**Background**
A tool-hire firm lends machines by the week to workshops, schools and model makers. It wants a desktop CNC engraving router with five axes, three straight and two rotary, for flat panels and small round pieces. Users change weekly, few are trained, and units come back dirty and knocked about.

**Goals**
- Travel 300 x 200 mm level and 100 mm upright, at 42 and 25 mm/s.
- Tilt the cut 90 degrees each way from upright at 20 rpm, and turn round work endlessly at 60 rpm.
- Take flat work of 5 kg, and round blanks up to 28 mm across, 60 mm long and 0.5 kg.
- Drive the firm's 3.175 mm cutters in ER11 collets with 300 W at 12,000 rpm. The cutter may be pushed sideways with 100 N.
- Repeat a position within 0.1 mm.
- Change between round and flat work in 15 minutes with hexagon keys, and come back into line without measuring.

**Constraints**
- Room on the bench: 600 x 600 mm and 550 mm high, with every axis anywhere in its travel, mains lead apart.
- At most 35 kg, for two people to lift.
- 230 V, 450 W, electrical safety to EN 60204-1. A latching stop within the operator's reach; nothing moves after its release until the machine is reset.
- Up to 0.25 litre of water-based coolant and all wet chips on the work must stay off the bench and the guides.
- It must survive being driven into the ends of its travel.
- 400 machines a year, at a purchase price of at most 3,000 euros.
- The maker is a general machine builder with machining, sheet-metal and assembly shops. Outside firms supply castings, forgings, mouldings, extrusions, formed plastics, springs, coatings and electronics.

---

## What a 100 N push does

The collet nut can hang 164 mm below the middle of the crossbeam. A 100 N push there gives 16.4 N m, so guides and beam are sized for moment, not thrust. The 0.1 mm target asks for screws without end play. Untrained users mean soft ends on every stroke.

## Tilt the work, leave the spindle upright

| Choice | Taken | Alternative | Why it loses |
|---|---|---|---|
| Fore-and-aft axis | moving table, fixed gantry | moving gantry | the electrics behind the beam would travel too, with their mains flex |
| Tilt | cradle on the table | tilting spindle head | its joint stays in the load path for flat work; a cradle comes off |
| Straight drives | ball screw, 4 mm lead | belt on an 18-tooth pulley | 1.2 N m / 8.6 mm = 140 N, only 40 N above the cut, and Z would drop without power |
| Frame | milled plate and stock profile | casting | it needs a pattern and still the same milled rail seats |

The moving table costs depth: its tray reaches 347 mm ahead of the uprights. With the Y motor and the stop button's lead behind, that makes about 492 mm, inside the 600.

## One drive, used three times

X, Y and Z share motor, coupling, screw support, nut and housing. The price aim decides this: one set of spares, larger batches, and open-loop steppers without encoders or, as drawn, brakes.

The 12 x 4 screw turns at 630 rpm for 42 mm/s. I rate each axis at 700 N, which takes 700 x 0.004 / (2π x 0.9) = 0.5 N m from a 1.2 N m motor; held to 1.4 A, it still gives 0.7 x 1.2 = 0.84 N m. Two angular-contact bearings sit back to back at the far end, with a picked shim between their inner rings for preload. They take 1.45 kN against a peak of 1.2 kN. A single-disc coupling joins the motor, whose own bearings carry the near end of the screw.

Each size 20 rail has one block. Sideways, the 16.4 N m is shared by two blocks as a couple over their 50.5 mm steel bodies: 162 N, against a rating of 17.8 kN.

A polyurethane tube in the nut housing softens one end of each stroke, and two pads on the motor plate the other.

## A gantry of flat pieces

The uprights are 30 x 90 profile with the 90 fore and aft; steel gussets brace them sideways. The beam is 120 x 15 plate. Fore and aft, 100 N bends it by 100 x 358³ / (48 x 70,000 x 33,750) = 0.04 mm. Twist adds about 0.07 mm at the collet nut, before counting the rails and top plate. Heavy cuts are therefore for roughing.

Five pockets under the base take out 1.3 kg and leave full thickness under the rails.

## Two rotary axes in one removable unit

A tilts the cradle between two bearing blocks; B turns a four-jaw chuck square to it. Both use the same stepper through an 18:72 belt. Driven directly, one sixteenth of a step would move the end of a 60 mm blank, 91 mm from A, by 0.18 mm, which breaks the 0.1 mm target. Four to one makes it 0.045 mm.

| Axis | Needs | Has |
|---|---|---|
| X, Y | 100 N cut plus friction | 700 N rated, 1,200 N peak |
| Z | cut plus some 25 N of weight | the same |
| A | 0.3 N m for a 0.5 kg blank centred 61 mm out, plus 9.1 N m for 100 N at its end | 1.9 N m rated, 2.9 peak |
| B | 1.4 N m for 100 N at a 14 mm radius | the same |

The motor could give A 4.8 N m. The 9 mm belt sets the limit: 1.9 N m is already 55 N of pull at the large pulley.

B's motor rides beside the chuck, close to A, so it adds little to the tilting moment. Two pins under the cradle drop into a T-slot and set A along X each time. A tab meets sleeved pins 3 degrees past level; A is homed on one of them.

The spindle slides in its clamp: down to its rim for flat work, 71.5 mm higher for tilted work. Set high, with Z up, the table run forward and a cutter standing out 20 mm, it clears the full swing of a 28 x 60 blank by at least 10.9 mm.

## Keeping coolant off the rails

A tray lies between table and work plate. Steel rings pass through its six screw holes, so the plate bears on metal alone, and an O-ring seals each hole from below. The space round the plate and its T-slots hold about 0.2 litre. Another 0.3 litre or so fits before liquid reaches the tilt motor, 8 mm above the plate.

## Pieces, at 400 machines a year

| Pieces | Material | Process, and what it asks |
|---|---|---|
| Base, beam, top, carriage, slide, table, work plate | 6061-T6 | milled from plate; cutter radii inside |
| Uprights | 6063-T6 | stock extrusion, sawn, ends milled to one length |
| Screw supports, nut housings, bearing blocks, shaft and spindle clamps | 6061-T6 | milled and bored; simple outlines |
| Cradle base, cradle plate, side plate | 6061-T6 | laser-cut, then drilled or bored |
| Motor plates, gussets, strap, brackets | S235 | laser-cut; the brackets bent once; blackened |
| Shafts, spacers | C45 | turned; bearing seats in one chucking where possible |
| Chuck housing | 6061-T6 | turned; seat and spigot together |
| Tray | ABS | vacuum-formed; sloping walls |
| Electrics cover | galvanised DX51D | laser-cut, one bend |
| Supply plate | 5052-H32 | laser-cut |
| Motion board | FR4 | etched, placed, soldered |

Bought: rails, screws, steppers, couplings, bearings, pulleys, belts, chuck, spindle, drag chain, supplies, driver modules, fan, stop station and fasteners.

## Mains behind the beam, leads out of the way

The electrics stand between the uprights under one bent cover. Mains runs through a fused inlet and switch, then both contacts of the stop button, then to a 48 V supply for the spindle and a 24 V supply for the motors. The board sees its supply fall after a stop and waits for a reset. A fan draws air through a filter, and it leaves by floor slots past the motor drivers.

A drag chain carries the Z motor, spindle and Z switch leads. The rotary leads run down a slot of the right upright and loop beside the tray.

## Build and service

1. Uprights, feet, Y axis, table, tray and work plate on the base.
2. The cradle is built on the bench and screwed on.
3. Beam with board and 24 V supply, top plate, X, Z, spindle.
4. Chain, leads, cover, stop box.

The cover draws back 150 mm on its leads for repair.

## Check against the brief

| Target | Verdict |
|---|---|
| Travel 300 / 200 / 100 | met between soft stops, with the cutter's tip above the tray's rim; lower down, the tray's walls shorten X and Y; the buyer must say if the whole 268 x 176 work plate is enough there |
| 42 and 25 mm/s | to be tested under load, at 1.4 A |
| Tilt 90 each way, endless turning, 20 and 60 rpm | angles met, with stops 3 degrees past level; **missed** in reach: with the blank level to the rear, the cutter gets 49 mm behind A and the blank ends at 91, so the table must run 42 mm further forward before release, which makes the machine about 534 mm deep (the cradle can't move so far, as its motor would meet the tray's wall); speeds to be tested, with the motors at 80 and 240 rpm, both at 1.2 A |
| 5 kg flat; 28 x 60 blank of 0.5 kg | met: 5 kg at the plate's front edge puts 49 x 0.14 / (2 x 0.0505) = 68 N on each block's ends, against 17.8 kN; the blank takes 0.3 of A's 1.9 N m; the chuck takes 32 mm |
| ER11, 300 W, 12,000 rpm | collet and speed met by the spindle's rating; 300 W **missed** at the cutter, as the spindle draws 48 x 6.3 = 302 W before losses: it needs a stronger spindle and supply within 450 W, unless the buyer meant power drawn; power at the cutter to be tested |
| 100 N at the cutter | axes and guides hold it for flat work, the spindle's own bearings are to be tested; **missed** across A: 44 N at the jaws, 21 N at the end of a 60 mm blank, before the blank's own weight |
| 0.1 mm repeat | to be tested; a 100 N push alone bends and twists the beam by 0.11 mm, so it must be thicker if the buyer wants 0.1 mm in heavy cuts too |
| 15-minute change | to be tested: six cradle screws, two at the spindle clamp, four lead clips, a slot cover and two plugs; back in line without measuring: not shown, as the pins set direction and Y, but only screws place the cradle along the slot, which needs a stop |
| 600 x 600 x 550 | met as drawn: about 525 x 492 x 464 swept; to be measured again with hood, covers and brakes |
| 35 kg | 27 kg estimated without hood, covers and brakes; to be weighed with them |
| 230 V, 450 W | to be tested |
| EN 60204-1, stop and reset | **missed** until Z and A have brakes, as the cradle falls when the stop cuts the power; the latching button is in reach, about 300 mm behind the tray's foremost edge; the rest to be tested |
| 0.25 litre of coolant | volume met, about 0.5; **missed** at the guides, which have no covers against spray and thrown chips; what reaches the bench is to be tested |
| Driven into its ends | held on paper by the lower currents: 1.2 kN against the screw bearings' 1.45, 196 MPa against the plates' 235, 2.9 N m against the belt's 3.2; the blow itself to be tested |
| Price | not costed; shared drives, open-loop motors, plate frame and formed tray serve it; hood, covers and brakes add to it |

Trade-offs and changes:
- Tilted work takes light cuts only. The buyer must choose: that, or a dearer, heavier geared drive in place of the belt, giving A 0.3 + 9.1 = 9.4 N m with less than 0.1 / 91 rad = 0.063 degrees of play.
- At the motors' full 2 A, a dead stall would reach 2π x 1.2 x 0.9 / 0.004 = 1.7 kN, above the screw bearings' 1.45. The 62 mm wide X and Y motor plates would see some 280 MPa alone, above the 235 at which their steel yields. The X, Y and Z drivers are therefore set to 1.4 A at assembly: 0.7 x 1.7 = 1.2 kN, 0.7 x 280 = 196 MPa. A's and B's are set to 1.2 A, as 4.8 N m against A's stop or a jammed chuck would overload the belt: 0.6 x 4.8 = 2.9 N m, under its 3.2 peak.
- Without brakes, Z rests on friction and motor detent when power fails, and the cradle falls to a stop. Z and A need power-off brakes. Their room behind the motors, and their leads through the drag chain and the upright's slot, have still to be worked out.
- Rails and screws are uncovered and need wiping between hires. They need covers that leave the travel free.
- The 12,000 rpm cutter runs open before untrained users. It needs a clear hood with a door switch, a door lock if the cutter still turns when a hand can reach it, and the stop button outside, all inside 600 x 600 x 550 mm and, together with covers, brakes and any geared drive, within the 8 kg left.
- A 32 x 68 blank swings past the cutter with only 2.7 mm to spare.

Next, as the model that follows has no hood, covers or brakes:
1. Draw, weigh and cost hood, covers, brakes, the table's longer run and the cradle's stop along the slot; release waits for them.
2. Ram every end at the set currents; release waits.
3. Ask the buyer about A, travel, spindle power and accuracy under load; release waits for all four answers.

design.py (build123d, millimetres) builds the pieces and their assembly, and ends with product, the parts list, where each made piece names the folder of its shop programs. Its other words: bodies: what moves as one, the first standing still; joins: how the copies of a body hold; joints: a tree, each at 0 in the pose drawn; holds_by: the pair that keeps a setting, or hand, or load; stops: copies that meet at the end of a range; loops: pins that close a linkage; couples: gears, screws, belts and cables; cables: drawn only; order: each copy with the way it comes from, and how far; show: about six seconds of the product at work; comes_out: pulls right out; carries: the load of its use; yearly: how many are made in a year; spec: the ratings, loads, sizes and flows of such a product; drives: what moves each axis; tools: tool points with their payload. Part 1 of 4:

FILE: design.py
"""Five-axis desktop CNC engraver fixed gantry, moving table, tilting cradle with a rotary chuck."""
import math
from functools import cache
from typing import NamedTuple

from build123d import *


UP, DOWN, RIGHT, LEFT, REAR, FRONT = (0, 0, 1), (0, 0, -1), (1, 0, 0), (-1, 0, 0), (0, 1, 0), (0, -1, 0)
RISING, HANGING = (Align.CENTER, Align.CENTER, Align.MIN), (Align.CENTER, Align.CENTER, Align.MAX)
SIDES = (-1, 1)
FLIP = Rot(180, 0, 0)

# Metric fasteners, by thread
PITCH = {3: 0.5, 4: 0.7, 5: 0.8, 6: 1, 8: 1.25}
CLEAR = {3: 3.4, 4: 4.5, 5: 5.5, 6: 6.6, 8: 9}
HEAD = {3: 5.5, 4: 7, 5: 8.5, 6: 10, 8: 13}
HEAD_ROOM = {3: 6.5, 4: 8, 5: 9.5, 6: 11, 8: 14}
KEY = {3: 2.5, 4: 3, 5: 4, 6: 5, 8: 6}
SINK = 2.24  # countersunk head over thread, ISO 10642
LEAD_IN = 0.5  # chamfer on bores and shaft ends
CRUSH = 0.04  # a plug is drawn so much into the contacts of its socket
RUBBER_GRIP = 0.6  # rubber parts that are pushed in are so much over size
INNER_R = 3.2  # inside corners left by a 6 mm cutter
PIN_D, PIN_L = 4, 10  # dowel pins ISO 2338 in reamed holes
REAM_STOCK, REAM_SHORT = 0.2, 0.5  # a reamed hole is drilled so much smaller and deeper

# Frame. The uprights' front faces lie on y = 0.
FOOT_D, FOOT_H, FOOT_SEAT = 20, 10, 2.8
FRAME_W = 388
UPRIGHT_CELL, UPRIGHT_CELLS, UPRIGHT_H = 30, 3, 282
UPRIGHT_D = UPRIGHT_CELL * UPRIGHT_CELLS
UPRIGHT_X = (FRAME_W - UPRIGHT_CELL) / 2
SLOT_MOUTH, SLOT_LIP, SLOT_W, SLOT_SIDE, SLOT_DEEP, SLOT_FLOOR = 8.2, 2.2, 16.5, 5, 9, 8.5  # 30 series profile, slot 8
UPRIGHT_CORE, UPRIGHT_CORNER, UPRIGHT_WEB, UPRIGHT_VOID = 6.75, 2, 2.2, 9
UPRIGHT_CELL_Y = [UPRIGHT_CELL * (k + 0.5) for k in range(UPRIGHT_CELLS)]
UPRIGHT_PIN_IN, UPRIGHT_PIN_DEEP, LEDGE_PIN_DEEP = 3.4, 5, 4  # pins in the profile's front corners place it on the base and carry the beam
CONTACT_WASHER = (8.4, 13, 0.8)  # its teeth bite through the coat, and earth the uprights and the base
BASE_T, BASE_FRONT, BASE_NOSE_W, BASE_SHOULDER, BASE_CORNER = 15, -232, 350, -27, 20
BASE_NOTCH_W, BASE_NOTCH_D = 80, 8  # takes the Y motor plate
BASE_POCKETS, BASE_POCKET_DEEP, POCKET_R = [(0, -102, 40, 204), (60, -72, 60, 270), (142, -104, 40, 150)], 9, 10  # under each side: middle and size
BASE_Z = FOOT_H + BASE_T
BEAM_LEFT, BEAM_H, BEAM_T = -202, 120, 15
TOP_T = 12
TOP_POCKET, TOP_POCKET_AT, TOP_POCKET_DEEP = (84, 72), (98, 40), 8  # underneath
TOP_Z = BASE_Z + UPRIGHT_H + TOP_T
BEAM_Z = BASE_Z + UPRIGHT_H - BEAM_H / 2
GUSSET_W, GUSSET_H, GUSSET_TOE, GUSSET_TIP, GUSSET_T = 90, 86, 6, 10, 5
GUSSET_Z = FOOT_H - 1
GUSSET_UPRIGHT_AT = [(UPRIGHT_CELL / 2, 36), (UPRIGHT_CELL / 2, 62)]
GUSSET_BASE_AT = [(u, BASE_Z - BASE_T / 2 - GUSSET_Z) for u in (42, 68)]
STRAP_W, STRAP_H, STRAP_T, STRAP_Z, STRAP_BOLT, STRAP_SLOT_AT, STRAP_SLOT_L = 28, 96, 4, 63, 41, 24, 18

# Profile rail 20 and its block
RAIL_W, RAIL_H, RAIL_WAIST, RAIL_PITCH, RAIL_SINK = 20, 17.5, 14.6, 60, 8.5
BLOCK_TOP, BLOCK_GAP, BLOCK_W, BLOCK_L, BLOCK_STEEL, BLOCK_HOLES, BLOCK_THREAD = 30, 4.6, 44, 77.5, 50.5, (36, 32), 6
GAUGE, Y_GAUGE = 88, 210
RAIL_PIN, RAIL_PIN_OUT = (RAIL_W + PIN_D) / 2, 3  # the master rail lies against two pins; the other is set parallel by its block

# Stepper, NEMA 23
MOTOR_S, MOTOR_L, MOTOR_HOLES, MOTOR_PILOT, MOTOR_FLANGE, MOTOR_CAP = 56.4, 56, 47.14, 38.1, 5, 16
SHAFT_D, SHAFT_L, FLAT = 8, 21, 0.5
OUTLET_W, OUTLET_H, OUTLET_SCREWS = 28, 7, 20
MOTOR_SCREWS_AT = [(a * MOTOR_HOLES / 2, b * MOTOR_HOLES / 2) for a in SIDES for b in SIDES]

# Ball screw drive, the same on X, Y and Z
SCREW_D, SCREW_LEAD, SCREW_H, SCREW_CLOCK = 12, 4, 15, 35
JOURNAL_D, JOURNAL_OUT, DRIVE_END = 8, 5.5, 11
BALL_NUT_D, BALL_NUT_L, NUT_FLANGE_D, NUT_FLANGE_T, NUT_FLATS, NUT_PCD = 24, 22, 40, 6, 25, 32  # miniature nut SFK1204
HOUSING_BORE = BALL_NUT_D + 0.4  # the nut finds the line of its screw before it is tightened
NUT_SCREWS_AT = [(a * NUT_PCD / 2 * math.cos(math.pi / 6), b * NUT_PCD / 4) for a in SIDES for b in SIDES]
B708, F6901, B6202 = (8, 22, 7, 0), (12, 24, 6, 26.5), (15, 35, 11, 0)  # bearings: bore, outside, width, flange
BEARING_FLANGE, SEAT_TIGHT = 1.5, 0.01  # the bearings of the ball screws and the chuck sit in M7 seats
SUPPORT_W, SUPPORT_T, SUPPORT_EAR, SUPPORT_R, SUPPORT_BOLT = 56, 10, 8, 14, 22
SUPPORT_SHOULDER_D, SUPPORT_SHOULDER = 19, 2  # between the outer rings
SUPPORT_L = 2 * B708[2] + SUPPORT_SHOULDER
PRELOAD_SHIM = (JOURNAL_D, 14, SUPPORT_SHOULDER)  # between the inner rings: it takes the lock nut's force, and is picked 0.01 under the shoulder
LOCK_NUT_D, LOCK_NUT_T = 13, 4
HOUSING_W, HOUSING_L, HOUSING_UNDER, HOUSING_BOLT, HOUSING_ROWS = 42, 38, 14, 16, (7, 19)
BUFFER_OUT, BUFFER_BORE = 5, 15
BUFFER_L = BUFFER_OUT + HOUSING_L - BALL_NUT_L  # it seats on the ball nut
HOUSING_HOME = SUPPORT_L + BUFFER_OUT  # where the housing starts when the buffer meets the support
MAGNET_D, MAGNET_T, MAGNET_SIDE, MAGNET_ALONG, SWITCH_L, SWITCH_GRIP, SWITCH_NUT_ROOM = 5, 2, 17, 31, 15, 11, 16
COUPLING_D, COUPLING_L, COUPLING_GAP, COUPLING_SCREW = 20, 25, 10, 4.5
MOTOR_PLATE_W, Z_MOTOR_PLATE_W, MOTOR_PLATE_H, MOTOR_PLATE_T, MOTOR_PLATE_R = 62, 74, 58, 6, 3
PLATE_SCREW_SIDE, PLATE_SCREW_DOWN = 16, 5  # two M5 of class 10.9: a stall on the bumpers pulls each with 5.6 kN at most, under its preload of 7
BUMPER, BUMPER_H, BUMPER_SIDE, BUMPER_UP = (18, 8), 3, 21, 19
UNDER_HEAD = 4.5  # metal under the screw heads in a moving plate, where it is thick enough

# Moving plates and spindle
CARRIAGE_W, CARRIAGE_H, CARRIAGE_DROP, CARRIAGE_T = 108, 210, 66, 12
SLIDE_W, SLIDE_H, SLIDE_T, SLIDE_CORNER, SLIDE_SPARE = 134, 82, 12, 4, (39.5, 17.5)
TABLE_W, TABLE_FRONT, TABLE_T, TABLE_R, TABLE_WINDOW, TABLE_WINDOW_Y = 256, 143, 8, 6, (170, 76), -78
CLAMP_H, CLAMP_DROP, CLAMP_BACK, CLAMP_EAR, CLAMP_NOSE = 44, 38, 40, 16, 32
CLAMP_BACK_W, CLAMP_W, CLAMP_STEP, CLAMP_EAR_IN, CLAMP_NOSE_W, CLAMP_R = 88, 84, 22, 27, 26, 6.5
CLAMP_BOLTS, CLAMP_BOSS_D, CLAMP_BOSS_H, CLAMP_SLIT = (70, 20), 60, 1.5, 2
SPINDLE_D, SPINDLE_L, SPINDLE_NECK, SPINDLE_CAP, SPINDLE_UNDER = 52, 121, 8, 30, 56
SPINDLE_NOSE_R, SPINDLE_CAP_D, SPINDLE_RIM, SPINDLE_NECK_D = 4, 56, 3, 40
SPINDLE_SETTING = (CLAMP_H + CLAMP_BOSS_H + SPINDLE_UNDER - SPINDLE_L, SPINDLE_UNDER - SPINDLE_NOSE_R)  # by hand, in its clamp: down to its rim for flat work, right up for tilted work
HOLDER_D, HOLDER_L, COLLET_NUT_D, COLLET_NUT_L, COLLET_THREAD, COLLET_GRIP = 16, 37, 19, 13, 14, 8  # ER11

# Tray and work plate
TRAY_FLOOR, TRAY_RIM, TRAY_H, TRAY_WALL, TRAY_SLOPE = (286, 194), (320, 226), 42, 1.5, 13
TRAY_CORNER, TRAY_RIM_CORNER, TRAY_BOTTOM_R, TRAY_LIP_R, TRAY_AHEAD = 16, 32, 5, 3, 52
WORK_W, WORK_D, WORK_T, WORK_R, WORK_UNDER_HEAD = 268, 176, 14, 10, 6.5
T_SLOTS, T_SLOT_PITCH, T_MOUTH, T_LIP, T_W, T_H = 4, 40, 6.05, 6, 11, 5  # T-slot 6 of DIN 650, for nuts DIN 508
T_ENTRY, T_ENTRY_R = 16, 2.5  # the lips end so far from the right edge, where the nuts drop in
WORK_SCREWS_AT = [(s * x, y) for s in SIDES for x, y in ((34, 40), (105, 80), (108, -76))]
WORK_SHIM, TRAY_HOLE = (6, 12, 2), 13.5  # a steel ring at each screw stands in a hole of the tray: the work plate bears on metal alone
TRAY_FLOAT = WORK_SHIM[2] - TRAY_WALL
SEAL_BORE, SEAL_CORD, SEAL_GROOVE, SEAL_DEEP = 17, 3, 4, 2  # an O-ring round each hole, squeezed 17%, presses the tray up against the work plate

# Cradle. A lies along x; B is square to it.
A_BEHIND, A_HEIGHT, CRADLE_X, CHUCK_X, CHUCK_CLOCK = 46, 47, -7, -39, 35
PLATE_T = 6
PILLOW_T, PILLOW_W, PILLOW_TOP, PILLOW_SPAN, PILLOW_TOE, PILLOW_TOE_H, PILLOW_SLIT = 30, 50, 34, 196, 55, 11, 1.5
PILLOW_PINCH, PILLOW_BOLT, PILLOW_UNDER, PILLOW_SIDE_AT = 25, 44, 14, [(-17, -25), (17, -25)]
PILLOW_X = [CRADLE_X - PILLOW_SPAN / 2 - PILLOW_T, CRADLE_X + PILLOW_SPAN / 2]
CRADLE_BASE_FRONT, CRADLE_BASE_REAR, CRADLE_EAR_X, CRADLE_WINDOW, CRADLE_SCOOP = 56, 48, 85, (-85, 62, -34, 28), 9
CRADLE_SCREWS_AT = [(CRADLE_X + s * 77, y) for s in SIDES for y in (-47, 36)]
TENON_D, TENON_X = 6, (-95, 76)  # two pins reach into a T-slot, and set A along X whenever the cradle is put on
COLLAR_D, COLLAR_L = 19, 5
CRADLE_L, CRADLE_W, CRADLE_DROP, CRADLE_BULGE, CRADLE_BLEND = PILLOW_SPAN - 2 * COLLAR_L, 60, 17, 37, 30
GRIP_T, GRIP_W, GRIP_FOOT_W, GRIP_FOOT_H, GRIP_TOP, GRIP_BOLT, GRIP_PINCH, GRIP_SLIT = 15, 22, 52, 6, 20, 19, 13.5, 1.2
GRIP_X = [CRADLE_X - CRADLE_L / 2, CRADLE_X + CRADLE_L / 2 - GRIP_T]
TAB_L, TAB_W, SLEEVE_D, A_OVERRUN = 4.5, 10, 8, 3  # a tab of the cradle plate meets a sleeved pin so many degrees past each level position
BELT_PITCH, BELT_W, BELT_BACK, BELT_LAND, GROOVE_DEEP = 3, 9, 0.8, 0.38, 1.28  # HTD 3M
PINION_TEETH, PULLEY_TEETH, A_BELT_TEETH, B_BELT_TEETH, BELT_TAKE_UP = 18, 72, 108, 100, 4
PINION_HUB, PINION_FACE, PULLEY_FLANGE, PULLEY_FACE, PULLEY_HUB, PULLEY_HUB_D, PULLEY_BORE = 6, 10.3, 1, 11.3, 7, 28, 12
A_PINION_GAP, B_PINION_GAP, A_MOTOR_DROP = 4.5, 2, 17
SIDE_PLATE_MARGIN, SIDE_PLATE_SLOPE, SIDE_PLATE_HOLE = 30, 21, 30
NUT_THREAD, NUT_T, SHAFT_TAIL, RELIEF_W = 10, 5, 6.5, 2  # M10 x 1 on both pulley shafts
HUB_D, HUB_SPIGOT_D, HUB_SPIGOT_L, HUB_PCD, SEAT_PLAY = 44, 28, 4, 36, 0.04  # chuck housing
NOSE_D, NOSE_L, NOSE_COLLAR_D, NOSE_BACK, RING_STEP_D = 14, 12, 22, 4.5, 16  # chuck nose M14 x 1
CHUCK_D, CHUCK_FACE, SCROLL_D, SCROLL_Z, SCROLL_H = 63, 31, 66, 7, 9
JAWS, JAW_W, JAW_L, JAW_STEP, JAW_DEEP = 4, 8, 21, 4, 9
BLANK_D, BLANK_L = 32, 68

# Drag chain 18 x 25
LINK_PITCH, LINK_H, LINK_W, LINK_INSIDE, LINK_PIN, LINK_BEND, LINK_SPARE = 33, 23, 36, 25, 8, 60, 3
CHAIN_X, CHAIN_Y, CHAIN_HEADINGS = 69, 6, [0, 0, 0, 30, 90, 150, 180, 180, 180, 180, 180]
CHAIN_FIXED_HOLE, CHAIN_MOVING_HOLE, CHAIN_HOLES, CHAIN_FLOOR, CHAIN_FLOOR_L, CHAIN_FLOOR_SHIFT = 10, 20, 12, 3, 14, 2
BRACKET_W, BRACKET_T, BRACKET_DROP, BRACKET_REACH, BRACKET_BOLT = 24, 4, 30, 69, 22

# Plugs on the top plate
SOCKET, SOCKETS_AT, PLUG = (22, 9), [(-120, 17), (-129, 76), (-60, 60)], (20.5, 14, 9)
SOCKET_FLANGE, SOCKET_SCREWS, SOCKET_PLAY = (43, 12, 3), 36, 0.4  # under the plate
SPINDLE_SOCKET_AT, SPINDLE_SOCKET_D, PROBE_SOCKET_AT, PROBE_SOCKET_D, SOCKET_STEM = (-134, 56), 10, (-110, 58), 6, 18
TOP_NOTCHES, TOP_NOTCH_D, TOP_WIRE_HOLES, TOP_SPARE_AT = (-146, -102, -87), 5, [(-90, 17), (22, 12)], (-89, 0)
CLIP_W, CLIP_T, CLIP_SCREW, CLIP_END = 10, 1.2, 10.5, 15.5  # nylon P-clip 5
TOP_CLIPS = {"Z": Pos(8, 1) * Rot(0, 0, -90), "spindle": Pos(8, 9) * Rot(0, 0, 90), "A": Pos(20, 58) * Rot(0, 0, -90), "B": Pos(20, 66) * Rot(0, 0, 90)}  # one for each lead
BASE_CLIPS = {"A": Pos(149, -130) * Rot(0, 0, 180), "B": Pos(157, -130)}  # the loops to the table begin here, and stay ahead of the upright
SIDE_CLIPS = {"A": Pos(-4, 0) * Rot(0, 0, 180), "B": Pos(4, 0)}  # they end on the side plate, over the A motor
BUNDLE_CLIP_D, BUNDLE_CLIP_W, BUNDLE_CLIP_T, BUNDLE_CLIP_WALL, BUNDLE_CLIP_SCREW = 10, 15, 0.8, 2.5, 15  # rubber-lined P-clip DIN 3016
BUNDLE_CLIP_Z = 160  # on the right upright: it holds the X and Y leads up, clear of the tray and the tilt pulley
SLOT_COVER_Z, SLOT_COVER_L, SLOT_COVER_BARB = 81, 34, 0.5  # keeps the rotary leads in the upright's slot

# Electrics behind the beam; on the cover, z is measured from its floor
COVER_W, COVER_T, COVER_R, COVER_LAP, COVER_SCREWS_X = FRAME_W - 2 * UPRIGHT_CELL - 2, 1.5, 1.5, 2, (-155, 0, 155)
COVER_FLOOR, COVER_WALL = UPRIGHT_D + BEAM_T - COVER_LAP, BEAM_H + TOP_T - COVER_LAP
SUPPLY_48, SUPPLY_48_X, SUPPLY_48_HOLES = (215, 115, 30), 53, (150, 50)
SUPPLY_24, SUPPLY_24_X, SUPPLY_24_HOLES, SUPPLY_24_THREAD = (129, 97, 30), -95, (105, 77), 3
CARRIER_H, CARRIER_T, CARRIER_SCREWS = 114, 2.5, (50, 106)  # the plate under the 24 V supply
BOARD_W, BOARD_H, BOARD_T, BOARD_X, BOARD_UP, BOARD_HOLES, STANDOFF_H = 150, 95, 1.6, 65, 5, (140, 85), 8
DRIVER, DRIVER_AT, DRIVER_HOLES = (60, 45), (-120, -32), (54, 39)
FAN_S, FAN_T, FAN_HOLES, FAN_AT = 50, 15, 40, (-83, 84)  # it draws from behind the machine, through a filter
FILTER_S, FILTER_FRAME_T, FILTER_MAT_T, FILTER_WALL = 52, 2.5, 4, 1.2
INLET_AT, INLET_CUT, INLET_SCREWS = (-137, 82), (27.5, 47.5), 40
GLAND_AT, GLAND_THREAD, GLAND_STEM, GLAND_L, GLAND_NUT_T = (-72, 20), 16, 8, 25, 5  # M16 x 1.5
USB_AT, USB_CUT, USB_SCREWS = (-85, 46), (13, 12), 28
GROMMET_AT, GROMMET_HOLE, GROMMET_MOUTH, GROMMET_BUNDLE = (145, -44), 16, 6, 11  # behind the tilt pulley's way
EARTH_AT, TOOTHED_T, LUG_T, LUG_L = [(-72, -42), (-24, -38), (-24, -54)], 0.5, 0.8, 17  # each earth lead has a lug and a screw of its own
BEAM_EARTH_AT, TOP_EARTH_AT = {(-20, -30): 90, (-20, -18): -90, (152, -32): -90}, {(150, 46): 90, (-66, 44): 0}  # and how its lug is turned
VENT_W, VENT_L, VENT_PITCH, VENTS, VENTS_AT = 3, 32, 6, 14, (90, -48)
BOARD_PLUGS = {"A": (-54, 32), "B": (-27, 32), "Z": (0, 32), "Y": (27, 32), "X": (54, 32), "24 V": (-66, -5), "USB": (-72, -23), "PWM": (-6, -22), "probe": (10, -22),
               "Z home": (26, -22), "Y home": (42, -22), "X home": (58, -22), "fan": (68, -12)}
HEADER_PITCH, MODULE_ROW, DRIVER_MODULE, DRIVER_CHIP, DRIVER_SINK = 2.54, 13.65, (20.3, 15.2, 1.6), (9.7, 6.4, 1.1), (14, 9, 12)
CONTROLLER, CONTROLLER_X, MICRO_USB, MICRO_USB_OUT, MICRO_USB_NOSE = (51, 21, 1), -46.4, (5.6, 8, 2.7), 1.3, (4.5, 6.85, 1.8)  # socket and plug USB micro-B
USB_PLUG = (10, 11, 15)  # angled away from the board; it comes out with 5 of the 11 that are free
TERMINAL_PITCH, TERMINAL_IN, TERMINAL_DROP = 9.5, 8.5, 10.5
MOTOR_LEAD, SPINDLE_LEAD, SIGNAL_LEAD, STOP_LEAD, CORE = 5, 5, 2.5, 7.5, 2.2
BUNDLE_AT, BUNDLE_D, TAG_AT, TAG = (237, -5, 110), 18, (232, -14, 170), (24, 0.4, 38)
SPINDLE_PLUG_AT = (32, -103, 362)

# Stop button: in an insulated box beside the right upright, facing the operator, clear of all that moves
STOP_BOX, STOP_LID, STOP_WALL, STOP_BACK, STOP_SCREWS, STOP_HOLE = 68, 24, 2.5, 5, 54, 22.3
STOP_Y, STOP_Z, STOP_OUT, STOP_BOLTS_Z, STOP_GLAND_HOLE = 58, 40, 39, (34, 52), 24  # the box's back, and its middle from the upright


def grid(size, z=0, centre=(0, 0)):
    """The corners of a rectangle."""
    return [(centre[0] + a * size[0] / 2, centre[1] + b * size[1] / 2, z) for a in SIDES for b in SIDES]


def facing(origin, z_dir, x_dir=None):
    return Location(Plane(origin=origin, x_dir=x_dir, z_dir=z_dir))


def pitch_r(teeth):
    return teeth * BELT_PITCH / (2 * math.pi)


def belt_span(teeth):
    """Distance between pulley and pinion for a belt of so many teeth."""
    big, small, span = pitch_r(PULLEY_TEETH), pitch_r(PINION_TEETH), teeth
    for _ in range(20):
        a = math.asin((big - small) / span)
        span = (teeth * BELT_PITCH - math.pi * (big + small) - 2 * a * (big - small)) / (2 * math.cos(a))
    return span


class Holes(NamedTuple):
    """Like holes. They start at the points "at" and run along "way"."""
    at: list
    d: float
    depth: float
    way: tuple = DOWN
    tapped: bool = False
    blind: bool = False
    counterbore: tuple = (0, 0)
    countersink: float = 0
    reamed: bool = False

    @property
    def drill_depth(self):
        return self.depth + self.blind * (3 * PITCH[self.d] if self.tapped else REAM_SHORT * self.reamed)

    @property
    def drill_d(self):
        return self.d - (PITCH[self.d] if self.tapped else REAM_STOCK * self.reamed)

    def seats(self, place=Location()):
        """Where the heads of their screws bear."""
        return [place * facing(Vector(p) + Vector(self.way) * self.counterbore[1], -Vector(self.way)) for p in self.at]


def tapped(at, m, depth, way=DOWN, blind=False):
    return Holes(at, m, depth, way, True, blind)


def reamed(at, d, depth, way=DOWN, blind=True):
    return Holes(at, d, depth, way, blind=blind, reamed=True)


def clear(at, m, depth, way=DOWN):
    return Holes(at, CLEAR[m], depth, way)


def counterbored(at, m, depth, left, way=DOWN):
    return Holes(at, CLEAR[m], depth, way, counterbore=(HEAD_ROOM[m], depth - left))


def countersunk(at, m, depth, way=DOWN):
    return Holes(at, CLEAR[m], depth, way, countersink=SINK * m)


def drill(*groups):
    """Cuts holes in the part that is being built."""
    for holes in groups:
        with Locations(*[facing(p, -Vector(holes.way)) for p in holes.at]):
            Cylinder(holes.d / 2, holes.depth, align=HANGING, mode=Mode.SUBTRACT)
            if holes.drill_depth > holes.depth:
                Cylinder(holes.drill_d / 2, holes.drill_depth, align=HANGING, mode=Mode.SUBTRACT)
            if holes.counterbore[0]:
                Cylinder(holes.counterbore[0] / 2, holes.counterbore[1], align=HANGING, mode=Mode.SUBTRACT)
            if holes.countersink:
                Cone(0, holes.countersink / 2, holes.countersink / 2, align=HANGING, mode=Mode.SUBTRACT)


def bore(d, low, high):
    """Cuts a bore along z with a lead-in at both mouths."""
    with Locations((0, 0, low)):
        Cylinder(d / 2, high - low, align=RISING, mode=Mode.SUBTRACT)
        Cone(d / 2 + LEAD_IN, d / 2, LEAD_IN, align=RISING, mode=Mode.SUBTRACT)
    with Locations((0, 0, high)):
        Cone(d / 2, d / 2 + LEAD_IN, LEAD_IN, align=HANGING, mode=Mode.SUBTRACT)


def corners(sketch, *points):
    return [sketch.vertices().sort_by_distance((*p, 0))[0] for p in points]


def mirrored(half):
    """A whole outline from its right half."""
    return half + [(-x, y) for x, y in reversed(half)]


def turned(profile):
    """A solid of revolution about z from (radius, z) points."""
    with BuildPart() as piece:
        with BuildSketch(Plane.XZ):
            Polygon(*profile, align=None)
        revolve(axis=Axis.Z)
    return piece.part


def slab(outline, thickness, holes=()):
    """A plate under z = 0 with its holes."""
    with BuildPart() as plate:
        extrude(outline, amount=thickness, dir=DOWN)
        drill(*holes)
    return plate.part


class LinearAxis(NamedTuple):
    """Two rails and a ball screw on a bed. "s" runs from the screw's support to the motor, "t" across."""
    bed: Location  # the bed plate's face
    bed_t: float
    start: tuple  # the support's outer face, on the bed
    heading: float  # of s, on the bed
    gauge: float
    rail: tuple  # start, length, first hole
    motor: float  # the motor's face
    home: float  # the blocks' middle at the support's end of the stroke
    travel: float
    drawn: float  # how far along the stroke it stands
    saddle_t: float
    pins: float  # t of the master rail's pins

    def on_bed(self, s, t=0, z=0):
        return tuple((Pos(*self.start) * Rot(0, 0, self.heading) * Pos(s, t, z)).position)

    def on_saddle(self, s, t):
        return tuple((Rot(0, 0, self.heading) * Pos(s, t)).position)

    @property
    def frame(self):
        return self.bed * Pos(*self.start) * Rot(0, 0, self.heading)

    @property
    def saddle(self):
        return self.bed * Pos(*self.on_bed(self.home + self.drawn, 0, BLOCK_TOP + self.saddle_t))

    @property
    def bed_end(self):
        return self.motor - MOTOR_PLATE_T

    @property
    def rail_holes(self):
        return list(range(self.rail[2], self.rail[1], RAIL_PITCH))

    @property
    def switch(self):
        return HOUSING_HOME + MAGNET_ALONG + self.travel - 1

    def on_screw(self, s):
        """z along the screw, x across, y away from the bed."""
        return self.frame * facing((s, 0, SCREW_H), RIGHT, REAR)

    def bed_holes(self):
        sunk = self.bed_t - SWITCH_GRIP
        return {"rail": tapped([self.on_bed(self.rail[0] + s, side * self.gauge / 2) for side in SIDES for s in self.rail_holes], 5, self.bed_t),
                "rail pin": reamed([self.on_bed(self.rail[0] + s, self.pins) for s in (self.rail_holes[0] + RAIL_PITCH / 2, self.rail_holes[-1] - RAIL_PITCH / 2)], PIN_D, PIN_L - RAIL_PIN_OUT),
                "support": tapped([self.on_bed(SUPPORT_T / 2, side * SUPPORT_BOLT) for side in SIDES], 5, self.bed_t),
                "home switch": tapped([self.on_bed(self.switch, MAGNET_SIDE)], 6, self.bed_t),
                "switch nut": Holes([self.on_bed(self.switch, MAGNET_SIDE, -self.bed_t)], 5, sunk, UP, blind=True, counterbore=(SWITCH_NUT_ROOM, sunk)),
                "motor plate": tapped([self.on_bed(self.bed_end, side * PLATE_SCREW_SIDE, -PLATE_SCREW_DOWN) for side in SIDES], 5, 16, self.on_saddle(-1, 0), True)}

    def saddle_holes(self):
        blocks = [self.on_saddle(s, t) for side in SIDES for s, t, _ in grid(BLOCK_HOLES, centre=(0, side * self.gauge / 2))]
        housing = [self.on_saddle(HOUSING_HOME - self.home + row, side * HOUSING_BOLT) for row in HOUSING_ROWS for side in SIDES]
        left = min(UNDER_HEAD, self.saddle_t - 5)
        return {"block": counterbored(blocks, 5, self.saddle_t, left), "housing": counterbored(housing, 5, self.saddle_t, left)}


X = LinearAxis(facing((0, -BEAM_T, BEAM_Z), FRONT, RIGHT), BEAM_T, (BEAM_LEFT, 0), 0, GAUGE, (2, 400, 20), motor=416, home=53, travel=300, drawn=107, saddle_t=CARRIAGE_T,
               pins=GAUGE / 2 - RAIL_PIN)
Y = LinearAxis(Pos(0, 0, BASE_Z), BASE_T, (0, BASE_FRONT + 5), 90, Y_GAUGE, (-5, 300, 40), motor=315, home=45, travel=200, drawn=60, saddle_t=TABLE_T, pins=-Y_GAUGE / 2 - RAIL_PIN)
Z = LinearAxis(X.saddle, CARRIAGE_T, (0, 10 - CARRIAGE_DROP), 90, GAUGE, (-5, 200, 10), motor=206, home=56, travel=100, drawn=84, saddle_t=SLIDE_T, pins=RAIL_PIN - GAUGE / 2)
AXES = {"X": X, "Y": Y, "Z": Z}
TABLE_REAR = Y.bed_end - BUMPER_H - Y.home - Y.travel

# Frames of the spindle, the tray and the cradle
CLAMP_AT = Z.saddle * facing((0, -CLAMP_DROP, CLAMP_BACK), REAR, RIGHT)
SPINDLE_AT = CLAMP_AT * Pos(0, 0, -SPINDLE_UNDER)
TRAY_AT = Y.saddle * Pos(0, -TRAY_AHEAD, TRAY_FLOAT)
WORK_AT = TRAY_AT * Pos(0, 0, TRAY_WALL + WORK_T)
CRADLE_BASE_AT = WORK_AT * Pos(0, A_BEHIND, PLATE_T)
A_AT = CRADLE_BASE_AT * facing((0, 0, A_HEIGHT), RIGHT, REAR)  # z along A, x to the rear, y up
B_AT = CRADLE_BASE_AT * facing((CHUCK_X, 0, A_HEIGHT), FRONT, RIGHT)  # z along B, x along A
COVER_AT = Pos(0, UPRIGHT_D, BEAM_Z - BEAM_H / 2)
A_SPAN, B_SPAN = belt_span(A_BELT_TEETH), belt_span(B_BELT_TEETH)
A_MOTOR_AHEAD = math.sqrt(A_SPAN**2 - A_MOTOR_DROP**2)
SIDE_PLATE_NOSE = A_MOTOR_AHEAD + SIDE_PLATE_MARGIN + BELT_TAKE_UP / 2
A_BELT_TILT = math.degrees(math.asin(A_MOTOR_DROP / A_SPAN))
PINION_MIDDLE = PINION_HUB + PULLEY_FLANGE + PINION_FACE / 2
SIDE_PLATE_X = PILLOW_X[1] + PILLOW_T
A_PULLEY_X = SIDE_PLATE_X + A_PINION_GAP + PINION_MIDDLE - PULLEY_FACE / 2
B_PULLEY_DROP = CRADLE_DROP + B_PINION_GAP + PINION_MIDDLE - PULLEY_FACE / 2
PULLEY_L = PULLEY_FACE + PULLEY_HUB
HUB_BOTTOM = CRADLE_DROP + HUB_SPIGOT_L
BEARING_SPACER = (B6202[0], COLLAR_D, PILLOW_T - 2 * B6202[2])  # bore, outside, length
PULLEY_SPACER = (B6202[0], COLLAR_D, A_PULLEY_X - SIDE_PLATE_X)
CHUCK_SPACER = (PULLEY_BORE, RING_STEP_D, B_PULLEY_DROP - HUB_BOTTOM - BEARING_FLANGE)
HUB_SPACER = (PULLEY_BORE, RING_STEP_D, HUB_BOTTOM - 2 * (F6901[2] - BEARING_FLANGE))  # between the inner rings, so that the pulley's nut clamps a solid stack; faced to suit until the play is gone

CHAIN_PINS = [Vector(CHAIN_X, CHAIN_Y, TOP_Z + LINK_H / 2)]
for heading in CHAIN_HEADINGS:
    CHAIN_PINS.append(CHAIN_PINS[-1] + Vector(LINK_PITCH, 0, 0).rotate(Axis.Y, -heading))
BRACKET_AT = Pos(CHAIN_PINS[-1].X - CHAIN_MOVING_HOLE, X.saddle.position.Y + CARRIAGE_T, CHAIN_PINS[-1].Z - LINK_H / 2)
BOARD_POSTS = [(k * BOARD_HOLES[0] / 2, side * BOARD_HOLES[1] / 2) for k in (-1, 0, 1) for side in SIDES]


# ---------------------------------------------------------------- frame

def clip_screws(clips, face=Location()):
    return [tuple((face * place * Pos(CLIP_SCREW, 0)).position) for place in clips.values()]


UPRIGHT_PIN_X, LEDGE_Z = UPRIGHT_CELL / 2 - UPRIGHT_PIN_IN, UPRIGHT_H - BEAM_H - PIN_D / 2
BASE_HOLES = {
    **Y.bed_holes(),
    "spare": tapped([(s * 139, 30, 0) for s in SIDES], 5, BASE_T),
    "upright": counterbored([(s * UPRIGHT_X, y, -BASE_T) for s in SIDES for y in UPRIGHT_CELL_Y], 8, BASE_T, 6, UP),
    "upright pin": reamed([(s * (UPRIGHT_X - UPRIGHT_PIN_X), UPRIGHT_PIN_IN, 0) for s in SIDES], PIN_D, PIN_L - UPRIGHT_PIN_DEEP + 1),
    "clip": tapped(clip_screws(BASE_CLIPS), 3, BASE_T),
    "foot": tapped([(s * x, y, -BASE_T) for s in SIDES for x, y in ((152, 56), (145, -200))], 4, 9, UP, True),
    "gusset": tapped([(s * (FRAME_W / 2 - u), UPRIGHT_D, -BASE_T / 2) for s in SIDES for u, _ in GUSSET_BASE_AT], 6, 13, FRONT, True),
}


def base_outline():
    wide, nose, notch = FRAME_W / 2, BASE_NOSE_W / 2, UPRIGHT_D - BASE_NOTCH_D
    waist = BASE_SHOULDER - (wide - nose)
    with BuildSketch() as outline:
        Polygon(*mirrored([(nose - BASE_CORNER, BASE_FRONT), (nose, BASE_FRONT + BASE_CORNER), (nose, waist), (wide, BASE_SHOULDER), (wide, UPRIGHT_D),
                           (BASE_NOTCH_W / 2, UPRIGHT_D), (BASE_NOTCH_W / 2, notch)]), align=None)
        fillet(corners(outline, *mirrored([(nose, waist), (BASE_NOTCH_W / 2, notch)])), 6.5)
    return outline.sketch


def base_pockets():
    with BuildSketch() as pockets:
        for x, y, wide, long in BASE_POCKETS:
            with Locations(*{(s * x, y) for s in SIDES}):
                RectangleRounded(wide, long, POCKET_R)
    return pockets.sketch


def make_base_plate():
    outline, pockets = base_outline(), base_pockets()
    with BuildPart() as base:
        extrude(outline, amount=BASE_T, dir=DOWN)
        extrude(Pos(0, 0, -BASE_T) * pockets, amount=BASE_POCKET_DEEP, dir=UP, mode=Mode.SUBTRACT)
        drill(*BASE_HOLES.values())
    return base.part


UPRIGHT_HOLES = {"base": tapped([(0, y, 0) for y in UPRIGHT_CELL_Y], 8, 21, UP, True), "top plate": tapped([(0, UPRIGHT_D / 2, UPRIGHT_H)], 8, 16, DOWN, True),
                 "base pin": reamed([(s * UPRIGHT_PIN_X, UPRIGHT_PIN_IN, 0) for s in SIDES], PIN_D, UPRIGHT_PIN_DEEP, UP),  # the inner one is used
                 "ledge pin": reamed([(UPRIGHT_PIN_X, 0, LEDGE_Z)], PIN_D, LEDGE_PIN_DEEP, REAR)}


def upright_section():
    half = UPRIGHT_CELL / 2
    with BuildSketch() as slot:  # open toward +y
        Polygon(*mirrored([(SLOT_FLOOR / 2, half - SLOT_DEEP), (SLOT_W / 2, half - SLOT_SIDE), (SLOT_W / 2, half - SLOT_LIP), (SLOT_MOUTH / 2, half - SLOT_LIP), (SLOT_MOUTH / 2, half + 1)]), align=None)
    with BuildSketch() as room:  # the void between two cells
        waist, lip = half - SLOT_W / 2 - UPRIGHT_WEB, half - SLOT_LIP
        Polygon(*mirrored([(SLOT_FLOOR / 2, -UPRIGHT_VOID), (UPRIGHT_VOID, -waist), (lip, -waist), (lip, waist), (UPRIGHT_VOID, waist), (SLOT_FLOOR / 2, UPRIGHT_VOID)]), align=None)
    with BuildSketch() as section:
        with Locations((0, UPRIGHT_D / 2)):
            RectangleRounded(UPRIGHT_CELL, UPRIGHT_D, UPRIGHT_CORNER)
        ends = [Pos(0, UPRIGHT_CELL_Y[0]) * Rot(0, 0, 180), Pos(0, UPRIGHT_CELL_Y[-1])]
        with Locations(*ends, *[Pos(0, y) * Rot(0, 0, 90 * s) for y in UPRIGHT_CELL_Y for s in SIDES]):
            add(slot.sketch, mode=Mode.SUBTRACT)
        with Locations(*[(0, y + half) for y in UPRIGHT_CELL_Y[:-1]]):
            add(room.sketch, mode=Mode.SUBTRACT)
        with Locations(*[(0, y) for y in UPRIGHT_CELL_Y]):
            Circle(UPRIGHT_CORE / 2, mode=Mode.SUBTRACT)
    return section.sketch


@cache
def make_upright():
    section = upright_section()
    with BuildPart() as upright:
        extrude(section, amount=UPRIGHT_H, dir=UP)
        drill(*UPRIGHT_HOLES.values())
    return upright.part


BEAM_HOLES = {
    **X.bed_holes(),
    "spare": tapped([X.on_bed(X.switch, -MAGNET_SIDE)], 5, BEAM_T),
    "upright": counterbored(grid((2 * UPRIGHT_X, 44)), 6, BEAM_T, 8.5),
    "supply plate": tapped(grid(CARRIER_SCREWS, -BEAM_T, (SUPPLY_24_X, 0)), 3, 8, UP, True),
    "room for heads": Holes(grid(SUPPLY_24_HOLES, -BEAM_T, (SUPPLY_24_X, 0)), 2.5, 2.5, UP, blind=True, counterbore=(8, 2.5)),
    "earth": tapped([(*p, -BEAM_T) for p in BEAM_EARTH_AT], 4, 8, UP, True),
    "standoff": tapped([(BOARD_X + x, BOARD_UP + y, -BEAM_T) for x, y in BOARD_POSTS], 3, 8, UP, True),
    "cover": tapped([(x, -BEAM_H / 2, -BEAM_T / 2) for x in COVER_SCREWS_X], 4, 8, REAR, True),
}


def beam_outline():
    with BuildSketch() as outline:
        with Locations((BEAM_LEFT, 0)):
            Rectangle(X.bed_end, BEAM_H, align=(Align.MIN, Align.CENTER))
    return outline.sketch


def make_beam():
    return slab(beam_outline(), BEAM_T, BEAM_HOLES.values())


TOP_HOLES = {
    "upright": clear([(s * UPRIGHT_X, UPRIGHT_D / 2, 0) for s in SIDES], 8, TOP_T),
    "notch": Holes([(x, 1 - BEAM_T, 0) for x in TOP_NOTCHES], TOP_NOTCH_D, TOP_T),
    "wire": Holes([(*p, 0) for p in TOP_WIRE_HOLES], TOP_NOTCH_D, TOP_T),
    "spindle socket": Holes([(*SPINDLE_SOCKET_AT, 0)], SPINDLE_SOCKET_D + 0.3, TOP_T),
    "probe socket": Holes([(*PROBE_SOCKET_AT, 0)], CLEAR[PROBE_SOCKET_D], TOP_T),
    "motor socket": tapped([(x + s * SOCKET_SCREWS / 2, y, 0) for x, y in SOCKETS_AT for s in SIDES], 3, TOP_T),
    "spare": tapped([(*TOP_SPARE_AT, 0)], 3, TOP_T),
    "earth": tapped([(*p, -TOP_T) for p in TOP_EARTH_AT], 4, 8, UP, True),
    "clip": tapped(clip_screws(TOP_CLIPS), 3, TOP_T),
    "chain": tapped([(CHAIN_X - LINK_PITCH + CHAIN_FIXED_HOLE, CHAIN_Y + s * CHAIN_HOLES / 2, 0) for s in SIDES], 4, TOP_T),
    "cover": tapped([(x, UPRIGHT_D, -TOP_T / 2) for x in COVER_SCREWS_X], 4, 8, FRONT, True),
}


def top_outline():
    with BuildSketch() as outline:
        with Locations((0, -BEAM_T)):
            Rectangle(FRAME_W, BEAM_T + UPRIGHT_D, align=(Align.CENTER, Align.MIN))
        with Locations(*SOCKETS_AT):
            RectangleRounded(*SOCKET, INNER_R, mode=Mode.SUBTRACT)
    return outline.sketch


def top_pocket():
    with BuildSketch() as pocket:
        with Locations(TOP_POCKET_AT):
            RectangleRounded(*TOP_POCKET, POCKET_R)
    return pocket.sketch


def make_top_plate():
    outline, pocket = top_outline(), top_pocket()
    with BuildPart() as plate:
        extrude(outline, amount=TOP_T, dir=DOWN)
        extrude(Pos(0, 0, -TOP_T) * pocket, amount=TOP_POCKET_DEEP, dir=UP, mode=Mode.SUBTRACT)
        drill(*TOP_HOLES.values())
    return plate.part


def gusset_outline():
    with BuildSketch() as outline:
        Polygon((0, 0), (GUSSET_W, 0), (GUSSET_W, GUSSET_TOE), (GUSSET_TIP, GUSSET_H), (0, GUSSET_H), align=None)
        fillet(outline.vertices(), 2)
        with Locations(*GUSSET_UPRIGHT_AT, *GUSSET_BASE_AT):
            Circle(CLEAR[6] / 2, mode=Mode.SUBTRACT)
    return outline.sketch


@cache
def make_gusset():
    return slab(gusset_outline(), GUSSET_T)


def strap_outline():
    with BuildSketch() as outline:
        RectangleRounded(STRAP_W, STRAP_H, 2)
        with Locations((0, 0), (0, STRAP_BOLT)):
            Circle(CLEAR[6] / 2, mode=Mode.SUBTRACT)
        with GridLocations(0, 2 * STRAP_SLOT_AT, 1, 2):
            SlotOverall(STRAP_SLOT_L, CLEAR[6], rotation=90, mode=Mode.SUBTRACT)
    return outline.sketch


def make_side_strap():
    return slab(strap_outline(), STRAP_T)


# ---------------------------------------------------------------- linear drives

MOTOR_PLATE_HOLES = {"motor": tapped([(*p, 0) for p in MOTOR_SCREWS_AT], 4, MOTOR_PLATE_T),
                     "bed": countersunk([(s * PLATE_SCREW_SIDE, -SCREW_H - PLATE_SCREW_DOWN, 0) for s in SIDES], 5, MOTOR_PLATE_T)}
PILOT_BORE = MOTOR_PILOT + 0.1  # NEMA 23 pilot


def motor_plate_outline(width):
    with BuildSketch() as outline:
        RectangleRounded(width, MOTOR_PLATE_H, MOTOR_PLATE_R)
        Circle(PILOT_BORE / 2, mode=Mode.SUBTRACT)
    return outline.sketch


@cache
def make_motor_plate():
    return slab(motor_plate_outline(MOTOR_PLATE_W), MOTOR_PLATE_T, MOTOR_PLATE_HOLES.values())


def make_z_motor_plate():
    return slab(motor_plate_outline(Z_MOTOR_PLATE_W), MOTOR_PLATE_T, MOTOR_PLATE_HOLES.values())


SUPPORT_HOLES = {"bed": clear([(s * SUPPORT_BOLT, SUPPORT_EAR - SCREW_H, SUPPORT_T / 2) for s in SIDES], 5, SUPPORT_EAR, FRONT)}


def support_boss():
    with BuildSketch() as boss:
        Circle(SUPPORT_R)
        with Locations((0, -SCREW_H)):
            Rectangle(2 * SUPPORT_R, SCREW_H, align=(Align.CENTER, Align.MIN))
    return boss.sketch


def support_outline():
    boss = support_boss()
    with BuildSketch() as outline:
        add(boss)
        with Locations((0, -SCREW_H)):
            Rectangle(SUPPORT_W, SUPPORT_EAR, align=(Align.CENTER, Align.MIN))
        fillet(corners(outline, *mirrored([(SUPPORT_R, SUPPORT_EAR - SCREW_H)])), INNER_R)
    return outline.sketch


@cache
def make_screw_support():
    outline, boss, seat = support_outline(), support_boss(), (B708[1] - SEAT_TIGHT) / 2
    with BuildPart() as support:
        extrude(outline, amount=SUPPORT_T, dir=UP)
        extrude(boss, amount=SUPPORT_L, dir=UP)
        Hole(SUPPORT_SHOULDER_D / 2)
        with Locations(FLIP, Pos(0, 0, SUPPORT_L)):  # two angular contact bearings 708A, back to back
            Cylinder(seat, B708[2], align=HANGING, mode=Mode.SUBTRACT)
            Cone(seat, seat + LEAD_IN, LEAD_IN, align=HANGING, mode=Mode.SUBTRACT)
        drill(*SUPPORT_HOLES.values())
    return support.part


HOUSING_HOLES = {"ball nut": tapped([(*p, HOUSING_L) for p in NUT_SCREWS_AT], 3, 7.5, DOWN, True),
                 "saddle": tapped([(s * HOUSING_BOLT, BLOCK_TOP - SCREW_H, z) for z in HOUSING_ROWS for s in SIDES], 5, 9, FRONT, True),
                 "magnet": Holes([(MAGNET_SIDE, -HOUSING_UNDER, MAGNET_ALONG)], MAGNET_D + 0.1, MAGNET_T, REAR, blind=True)}


def housing_outline():
    with BuildSketch() as outline:
        with Locations((0, -HOUSING_UNDER)):
            Rectangle(HOUSING_W, HOUSING_UNDER + BLOCK_TOP - SCREW_H, align=(Align.CENTER, Align.MIN))
    return outline.sketch


@cache
def make_nut_housing():
    outline = housing_outline()
    with BuildPart() as housing:
        extrude(outline, amount=HOUSING_L, dir=UP)
        bore(HOUSING_BORE, 0, HOUSING_L)
        drill(*HOUSING_HOLES.values())
    return housing.part


CARRIAGE_HOLES = {**Z.bed_holes(), **X.saddle_holes(),
                  "chain bracket": tapped([tuple((X.saddle.inverse() * BRACKET_AT * Pos(s * CHAIN_HOLES / 2, 0, -BRACKET_BOLT)).position) for s in SIDES], 4, 7.5, UP, True)}


def carriage_outline():
    with BuildSketch() as outline:
        with Locations((0, -CARRIAGE_DROP)):
            Rectangle(CARRIAGE_W, CARRIAGE_H, align=(Align.CENTER, Align.MIN))
    return outline.sketch


def make_carriage_plate():
    return slab(carriage_outline(), CARRIAGE_T, CARRIAGE_HOLES.values())


SLIDE_HOLES = {**Z.saddle_holes(), "clamp": tapped(grid(CLAMP_BOLTS, centre=(0, CLAMP_H / 2 - CLAMP_DROP)), 6, SLIDE_T),
               "spare": tapped([(s * SLIDE_SPARE[0], SLIDE_SPARE[1], 0) for s in SIDES], 6, SLIDE_T)}


def slide_outline():
    with BuildSketch() as outline:
        Rectangle(SLIDE_W, SLIDE_H)
        chamfer(outline.vertices(), SLIDE_CORNER)
    return outline.sketch


def make_slide_plate():
    return slab(slide_outline(), SLIDE_T, SLIDE_HOLES.values())


CLAMP_HOLES = {"slide": clear([(x, -CLAMP_EAR, z) for x, z, _ in grid(CLAMP_BOLTS, centre=(0, CLAMP_H / 2))], 6, CLAMP_EAR + CLAMP_BACK, REAR)}


def clamp_outline():
    back, side = CLAMP_BACK_W / 2, CLAMP_W / 2
    hollow = [(CLAMP_EAR_IN, -CLAMP_EAR), (side, CLAMP_STEP - 4)]
    with BuildSketch() as outline:
        Polygon(*mirrored([(CLAMP_NOSE_W / 2, -CLAMP_NOSE), hollow[0], (side, -CLAMP_EAR), hollow[1], (back, CLAMP_STEP), (back, CLAMP_BACK)]), align=None)
        fillet(corners(outline, *mirrored(hollow)), CLAMP_R)
    return outline.sketch


def make_spindle_clamp():
    outline = clamp_outline()
    with BuildPart() as clamp:
        extrude(outline, amount=CLAMP_H, dir=UP)
        with Locations((0, 0, CLAMP_H)):
            Cylinder(CLAMP_BOSS_D / 2, CLAMP_BOSS_H, align=RISING)
        bore(SPINDLE_D, 0, CLAMP_H + CLAMP_BOSS_H)  # 52 mm spindle
        drill(*CLAMP_HOLES.values())
        Box(CLAMP_W, CLAMP_SLIT, 2 * CLAMP_H, align=(Align.MIN, Align.CENTER, Align.MIN), mode=Mode.SUBTRACT)
    return clamp.part


BRACKET_HOLES = {"carriage": clear([(s * CHAIN_HOLES / 2, BRACKET_T, -BRACKET_BOLT) for s in SIDES], 4, BRACKET_T, FRONT),
                 "chain": tapped([(0, CHAIN_Y - BRACKET_AT.position.Y + s * CHAIN_HOLES / 2, 0) for s in SIDES], 4, BRACKET_T)}


def angle_bracket(wide, reach, drop, holes):
    """A bent strip: one leg lies under z = 0, the other hangs behind y = 0."""
    t = BRACKET_T
    with BuildPart() as bracket:
        with BuildSketch(Plane.YZ) as side:
            Polygon((0, 0), (0, -drop), (t, -drop), (t, -t), (reach, -t), (reach, 0), align=None)
            fillet(corners(side, (0, 0)), 2 * t)
            fillet(corners(side, (t, -t)), t)
        extrude(amount=wide / 2, both=True)
        drill(*holes)
    return bracket.part


def make_chain_bracket():
    return angle_bracket(BRACKET_W, BRACKET_REACH, BRACKET_DROP, BRACKET_HOLES.values())


# ---------------------------------------------------------------- table

TABLE_HOLES = {**Y.saddle_holes(),
               "work plate": tapped([(x, y - TRAY_AHEAD, 0) for x, y in WORK_SCREWS_AT], 5, TABLE_T)}
SEAL_R = (SEAL_BORE + SEAL_CORD) / 2


def table_outline():
    with BuildSketch() as outline:
        with Locations((0, -TABLE_FRONT)):
            RectangleRounded(TABLE_W, TABLE_FRONT + TABLE_REAR, TABLE_R, align=(Align.CENTER, Align.MIN))
        with Locations((0, TABLE_WINDOW_Y)):
            RectangleRounded(*TABLE_WINDOW, POCKET_R, mode=Mode.SUBTRACT)
    return outline.sketch


def make_table():
    outline = table_outline()
    with BuildPart() as table:
        extrude(outline, amount=TABLE_T, dir=DOWN)
        with BuildSketch():  # grooves for the O-rings
            with Locations(*TABLE_HOLES["work plate"].at):
                Circle(SEAL_R + SEAL_GROOVE / 2)
                Circle(SEAL_R - SEAL_GROOVE / 2, mode=Mode.SUBTRACT)
        extrude(amount=-SEAL_DEEP, mode=Mode.SUBTRACT)
        drill(*TABLE_HOLES.values())
    return table.part


TRAY_HOLES = {"work plate": Holes([(*p, TRAY_WALL) for p in WORK_SCREWS_AT], TRAY_HOLE, TRAY_WALL)}


def tray_form(inset):
    """The tray, upright, as a solid under a lid: its outside at inset 0, the room in it at one wall."""
    slope = math.radians(TRAY_SLOPE)
    back, lid = inset * math.tan(math.pi / 4 - slope / 2), TRAY_H - TRAY_WALL + inset
    with BuildPart() as form:
        with BuildSketch(Plane.XY.offset(inset)):
            RectangleRounded(TRAY_FLOOR[0] - 2 * back, TRAY_FLOOR[1] - 2 * back, TRAY_CORNER - back)
        extrude(amount=TRAY_H - TRAY_WALL, taper=-TRAY_SLOPE)
        mouth = form.edges().group_by(Axis.Z)[-1]
        with Locations((0, 0, lid)):
            Box(TRAY_RIM[0] + TRAY_H, TRAY_RIM[1] + TRAY_H, 10, align=RISING)
        fillet([form.edges().sort_by_distance(edge.position_at(0.5))[0] for edge in mouth], TRAY_LIP_R + inset)
        fillet(form.edges().group_by(Axis.Z)[0], TRAY_BOTTOM_R + TRAY_WALL - inset)
    return form.part


def make_tray():
    outside, room = tray_form(0), tray_form(TRAY_WALL)
    with BuildPart() as tray:
        with BuildSketch(Plane.XY.offset(-1)):
            RectangleRounded(*TRAY_RIM, TRAY_RIM_CORNER)
        extrude(amount=TRAY_H + 2)
        add(outside, mode=Mode.INTERSECT)
        add(room, mode=Mode.SUBTRACT)
        drill(*TRAY_HOLES.values())
    return tray.part


WORK_HOLES = {"table": counterbored([(*p, 0) for p in WORK_SCREWS_AT], 5, WORK_T, WORK_UNDER_HEAD),
              "cradle": tapped([(x, y + A_BEHIND, 0) for x, y in CRADLE_SCREWS_AT], 5, WORK_T),
              "toe": tapped([(x + PILLOW_T / 2, A_BEHIND - PILLOW_BOLT, 0) for x in PILLOW_X], 6, WORK_T)}
T_SLOT_Y = [(k - (T_SLOTS - 1) / 2) * T_SLOT_PITCH for k in range(T_SLOTS)]


def work_outline():
    with BuildSketch() as outline:
        RectangleRounded(WORK_W, WORK_D, WORK_R)
    return outline.sketch

def make_work_plate():
    outline = work_outline()
    with BuildPart() as plate:
        extrude(outline, amount=WORK_T, dir=DOWN)
        with Locations(*[(0, y, 0) for y in T_SLOT_Y]):
            Box(WORK_W, T_MOUTH, T_LIP, align=HANGING, mode=Mode.SUBTRACT)
        with Locations(*[(0, y, -T_LIP) for y in T_SLOT_Y]):
            Box(WORK_W, T_W, T_H, align=HANGING, mode=Mode.SUBTRACT)
        with BuildSketch():
            with Locations(*[(WORK_W / 2, y) for y in T_SLOT_Y]):
                RectangleRounded(2 * T_ENTRY, T_W, T_ENTRY_R)
        extrude(amount=-T_LIP, mode=Mode.SUBTRACT)
        drill(*WORK_HOLES.values())
    return plate.part


# ---------------------------------------------------------------- cradle

CRADLE_BASE_HOLES = {"work plate": countersunk([(*p, 0) for p in CRADLE_SCREWS_AT], 5, PLATE_T),
                     "toe": clear([(x + PILLOW_T / 2, -PILLOW_BOLT, 0) for x in PILLOW_X], 6, PLATE_T),
                     "block": countersunk([(x + PILLOW_T / 2, s * PILLOW_UNDER, -PLATE_T) for x in PILLOW_X for s in SIDES], 5, PLATE_T, UP),
                     "tenon": reamed([(x, T_SLOT_Y[-1] - A_BEHIND, 0) for x in TENON_X], TENON_D, PLATE_T, blind=False)}


def cradle_base_outline():
    left, right, nose = PILLOW_X[0], SIDE_PLATE_X + PLATE_T, -SIDE_PLATE_NOSE
    x0, x1, y0, y1 = CRADLE_WINDOW
    with BuildSketch() as window:
        with Locations((x0, y0)):
            Rectangle(x1 - x0, y1 - y0, align=Align.MIN)
        with Locations((CHUCK_X, y0 - CRADLE_SCOOP + CRADLE_BULGE)):
            Circle(CRADLE_BULGE)
        with Locations((x0, y1)):
            Rectangle(x1 - x0, CRADLE_BULGE, align=Align.MIN, mode=Mode.SUBTRACT)
        fillet(window.vertices(), 6)
    with BuildSketch() as outline:
        Polygon((left, -CRADLE_BASE_FRONT), (CRADLE_EAR_X, -CRADLE_BASE_FRONT), (CRADLE_EAR_X, nose), (right, nose), (right, CRADLE_BASE_REAR), (left, CRADLE_BASE_REAR), align=None)
        fillet(corners(outline, (CRADLE_EAR_X, -CRADLE_BASE_FRONT), (CRADLE_EAR_X, nose), (right, CRADLE_BASE_REAR), (left, CRADLE_BASE_REAR)), 6)
        add(window.sketch, mode=Mode.SUBTRACT)
    return outline.sketch


def make_cradle_base():
    return slab(cradle_base_outline(), PLATE_T, CRADLE_BASE_HOLES.values())


A_STOP = Vector(CRADLE_DROP + PLATE_T / 2, (TAB_W + SLEEVE_D) / 2).rotate(Axis.Z, A_OVERRUN)
PILLOW_HOLES = {
    "pinch": counterbored([(-PILLOW_W / 2, PILLOW_PINCH, PILLOW_T / 2)], 5, PILLOW_W / 2, PILLOW_W / 2 - 6, RIGHT),
    "pinch thread": tapped([(PILLOW_SLIT / 2, PILLOW_PINCH, PILLOW_T / 2)], 5, 13, RIGHT, True),
    "toe": clear([(-PILLOW_BOLT, PILLOW_TOE_H - A_HEIGHT, PILLOW_T / 2)], 6, PILLOW_TOE_H, FRONT),
    "base": tapped([(s * PILLOW_UNDER, -A_HEIGHT, PILLOW_T / 2) for s in SIDES], 5, 11.5, REAR, True),
    "side plate": tapped([(*p, PILLOW_T) for p in PILLOW_SIDE_AT], 5, 11.5, DOWN, True),
    "stop": reamed([(s * A_STOP.X, A_STOP.Y, PILLOW_T) for s in SIDES], PIN_D, PIN_L - TAB_L),  # used in the left block
}


def pillow_outline(root=0):
    """root: a radius left in the corner over the toe."""
    half, toe = PILLOW_W / 2, PILLOW_TOE_H - A_HEIGHT
    with BuildSketch() as outline:
        Polygon((half, -A_HEIGHT), (half, PILLOW_TOP), (-half, PILLOW_TOP), (-half, toe), (-PILLOW_TOE, toe), (-PILLOW_TOE, -A_HEIGHT), align=None)
        if root:
            fillet(corners(outline, (-half, toe)), root)
    return outline.sketch


@cache
def make_bearing_block():
    outline = pillow_outline()
    with BuildPart() as block:
        extrude(outline, amount=PILLOW_T, dir=UP)
        bore(B6202[1], 0, PILLOW_T)  # two bearings 6202
        drill(*PILLOW_HOLES.values())
        Box(PILLOW_SLIT, PILLOW_TOP, PILLOW_T, align=(Align.CENTER, Align.MIN, Align.MIN), mode=Mode.SUBTRACT)
    return block.part


def motor_slots(x, y):
    """Cuts the slots that let a motor slide to tighten its belt, in the sketch that is being built."""
    with Locations((x, y)):
        SlotCenterToCenter(BELT_TAKE_UP, MOTOR_PILOT + 0.4, mode=Mode.SUBTRACT)
        with Locations(*MOTOR_SCREWS_AT):
            SlotCenterToCenter(BELT_TAKE_UP, CLEAR[4], mode=Mode.SUBTRACT)


SIDE_PLATE_DECK = SIDE_PLATE_MARGIN - A_MOTOR_DROP
SIDE_PLATE_EDGE = facing((-A_MOTOR_AHEAD, SIDE_PLATE_DECK, -PLATE_T / 2), REAR, RIGHT)
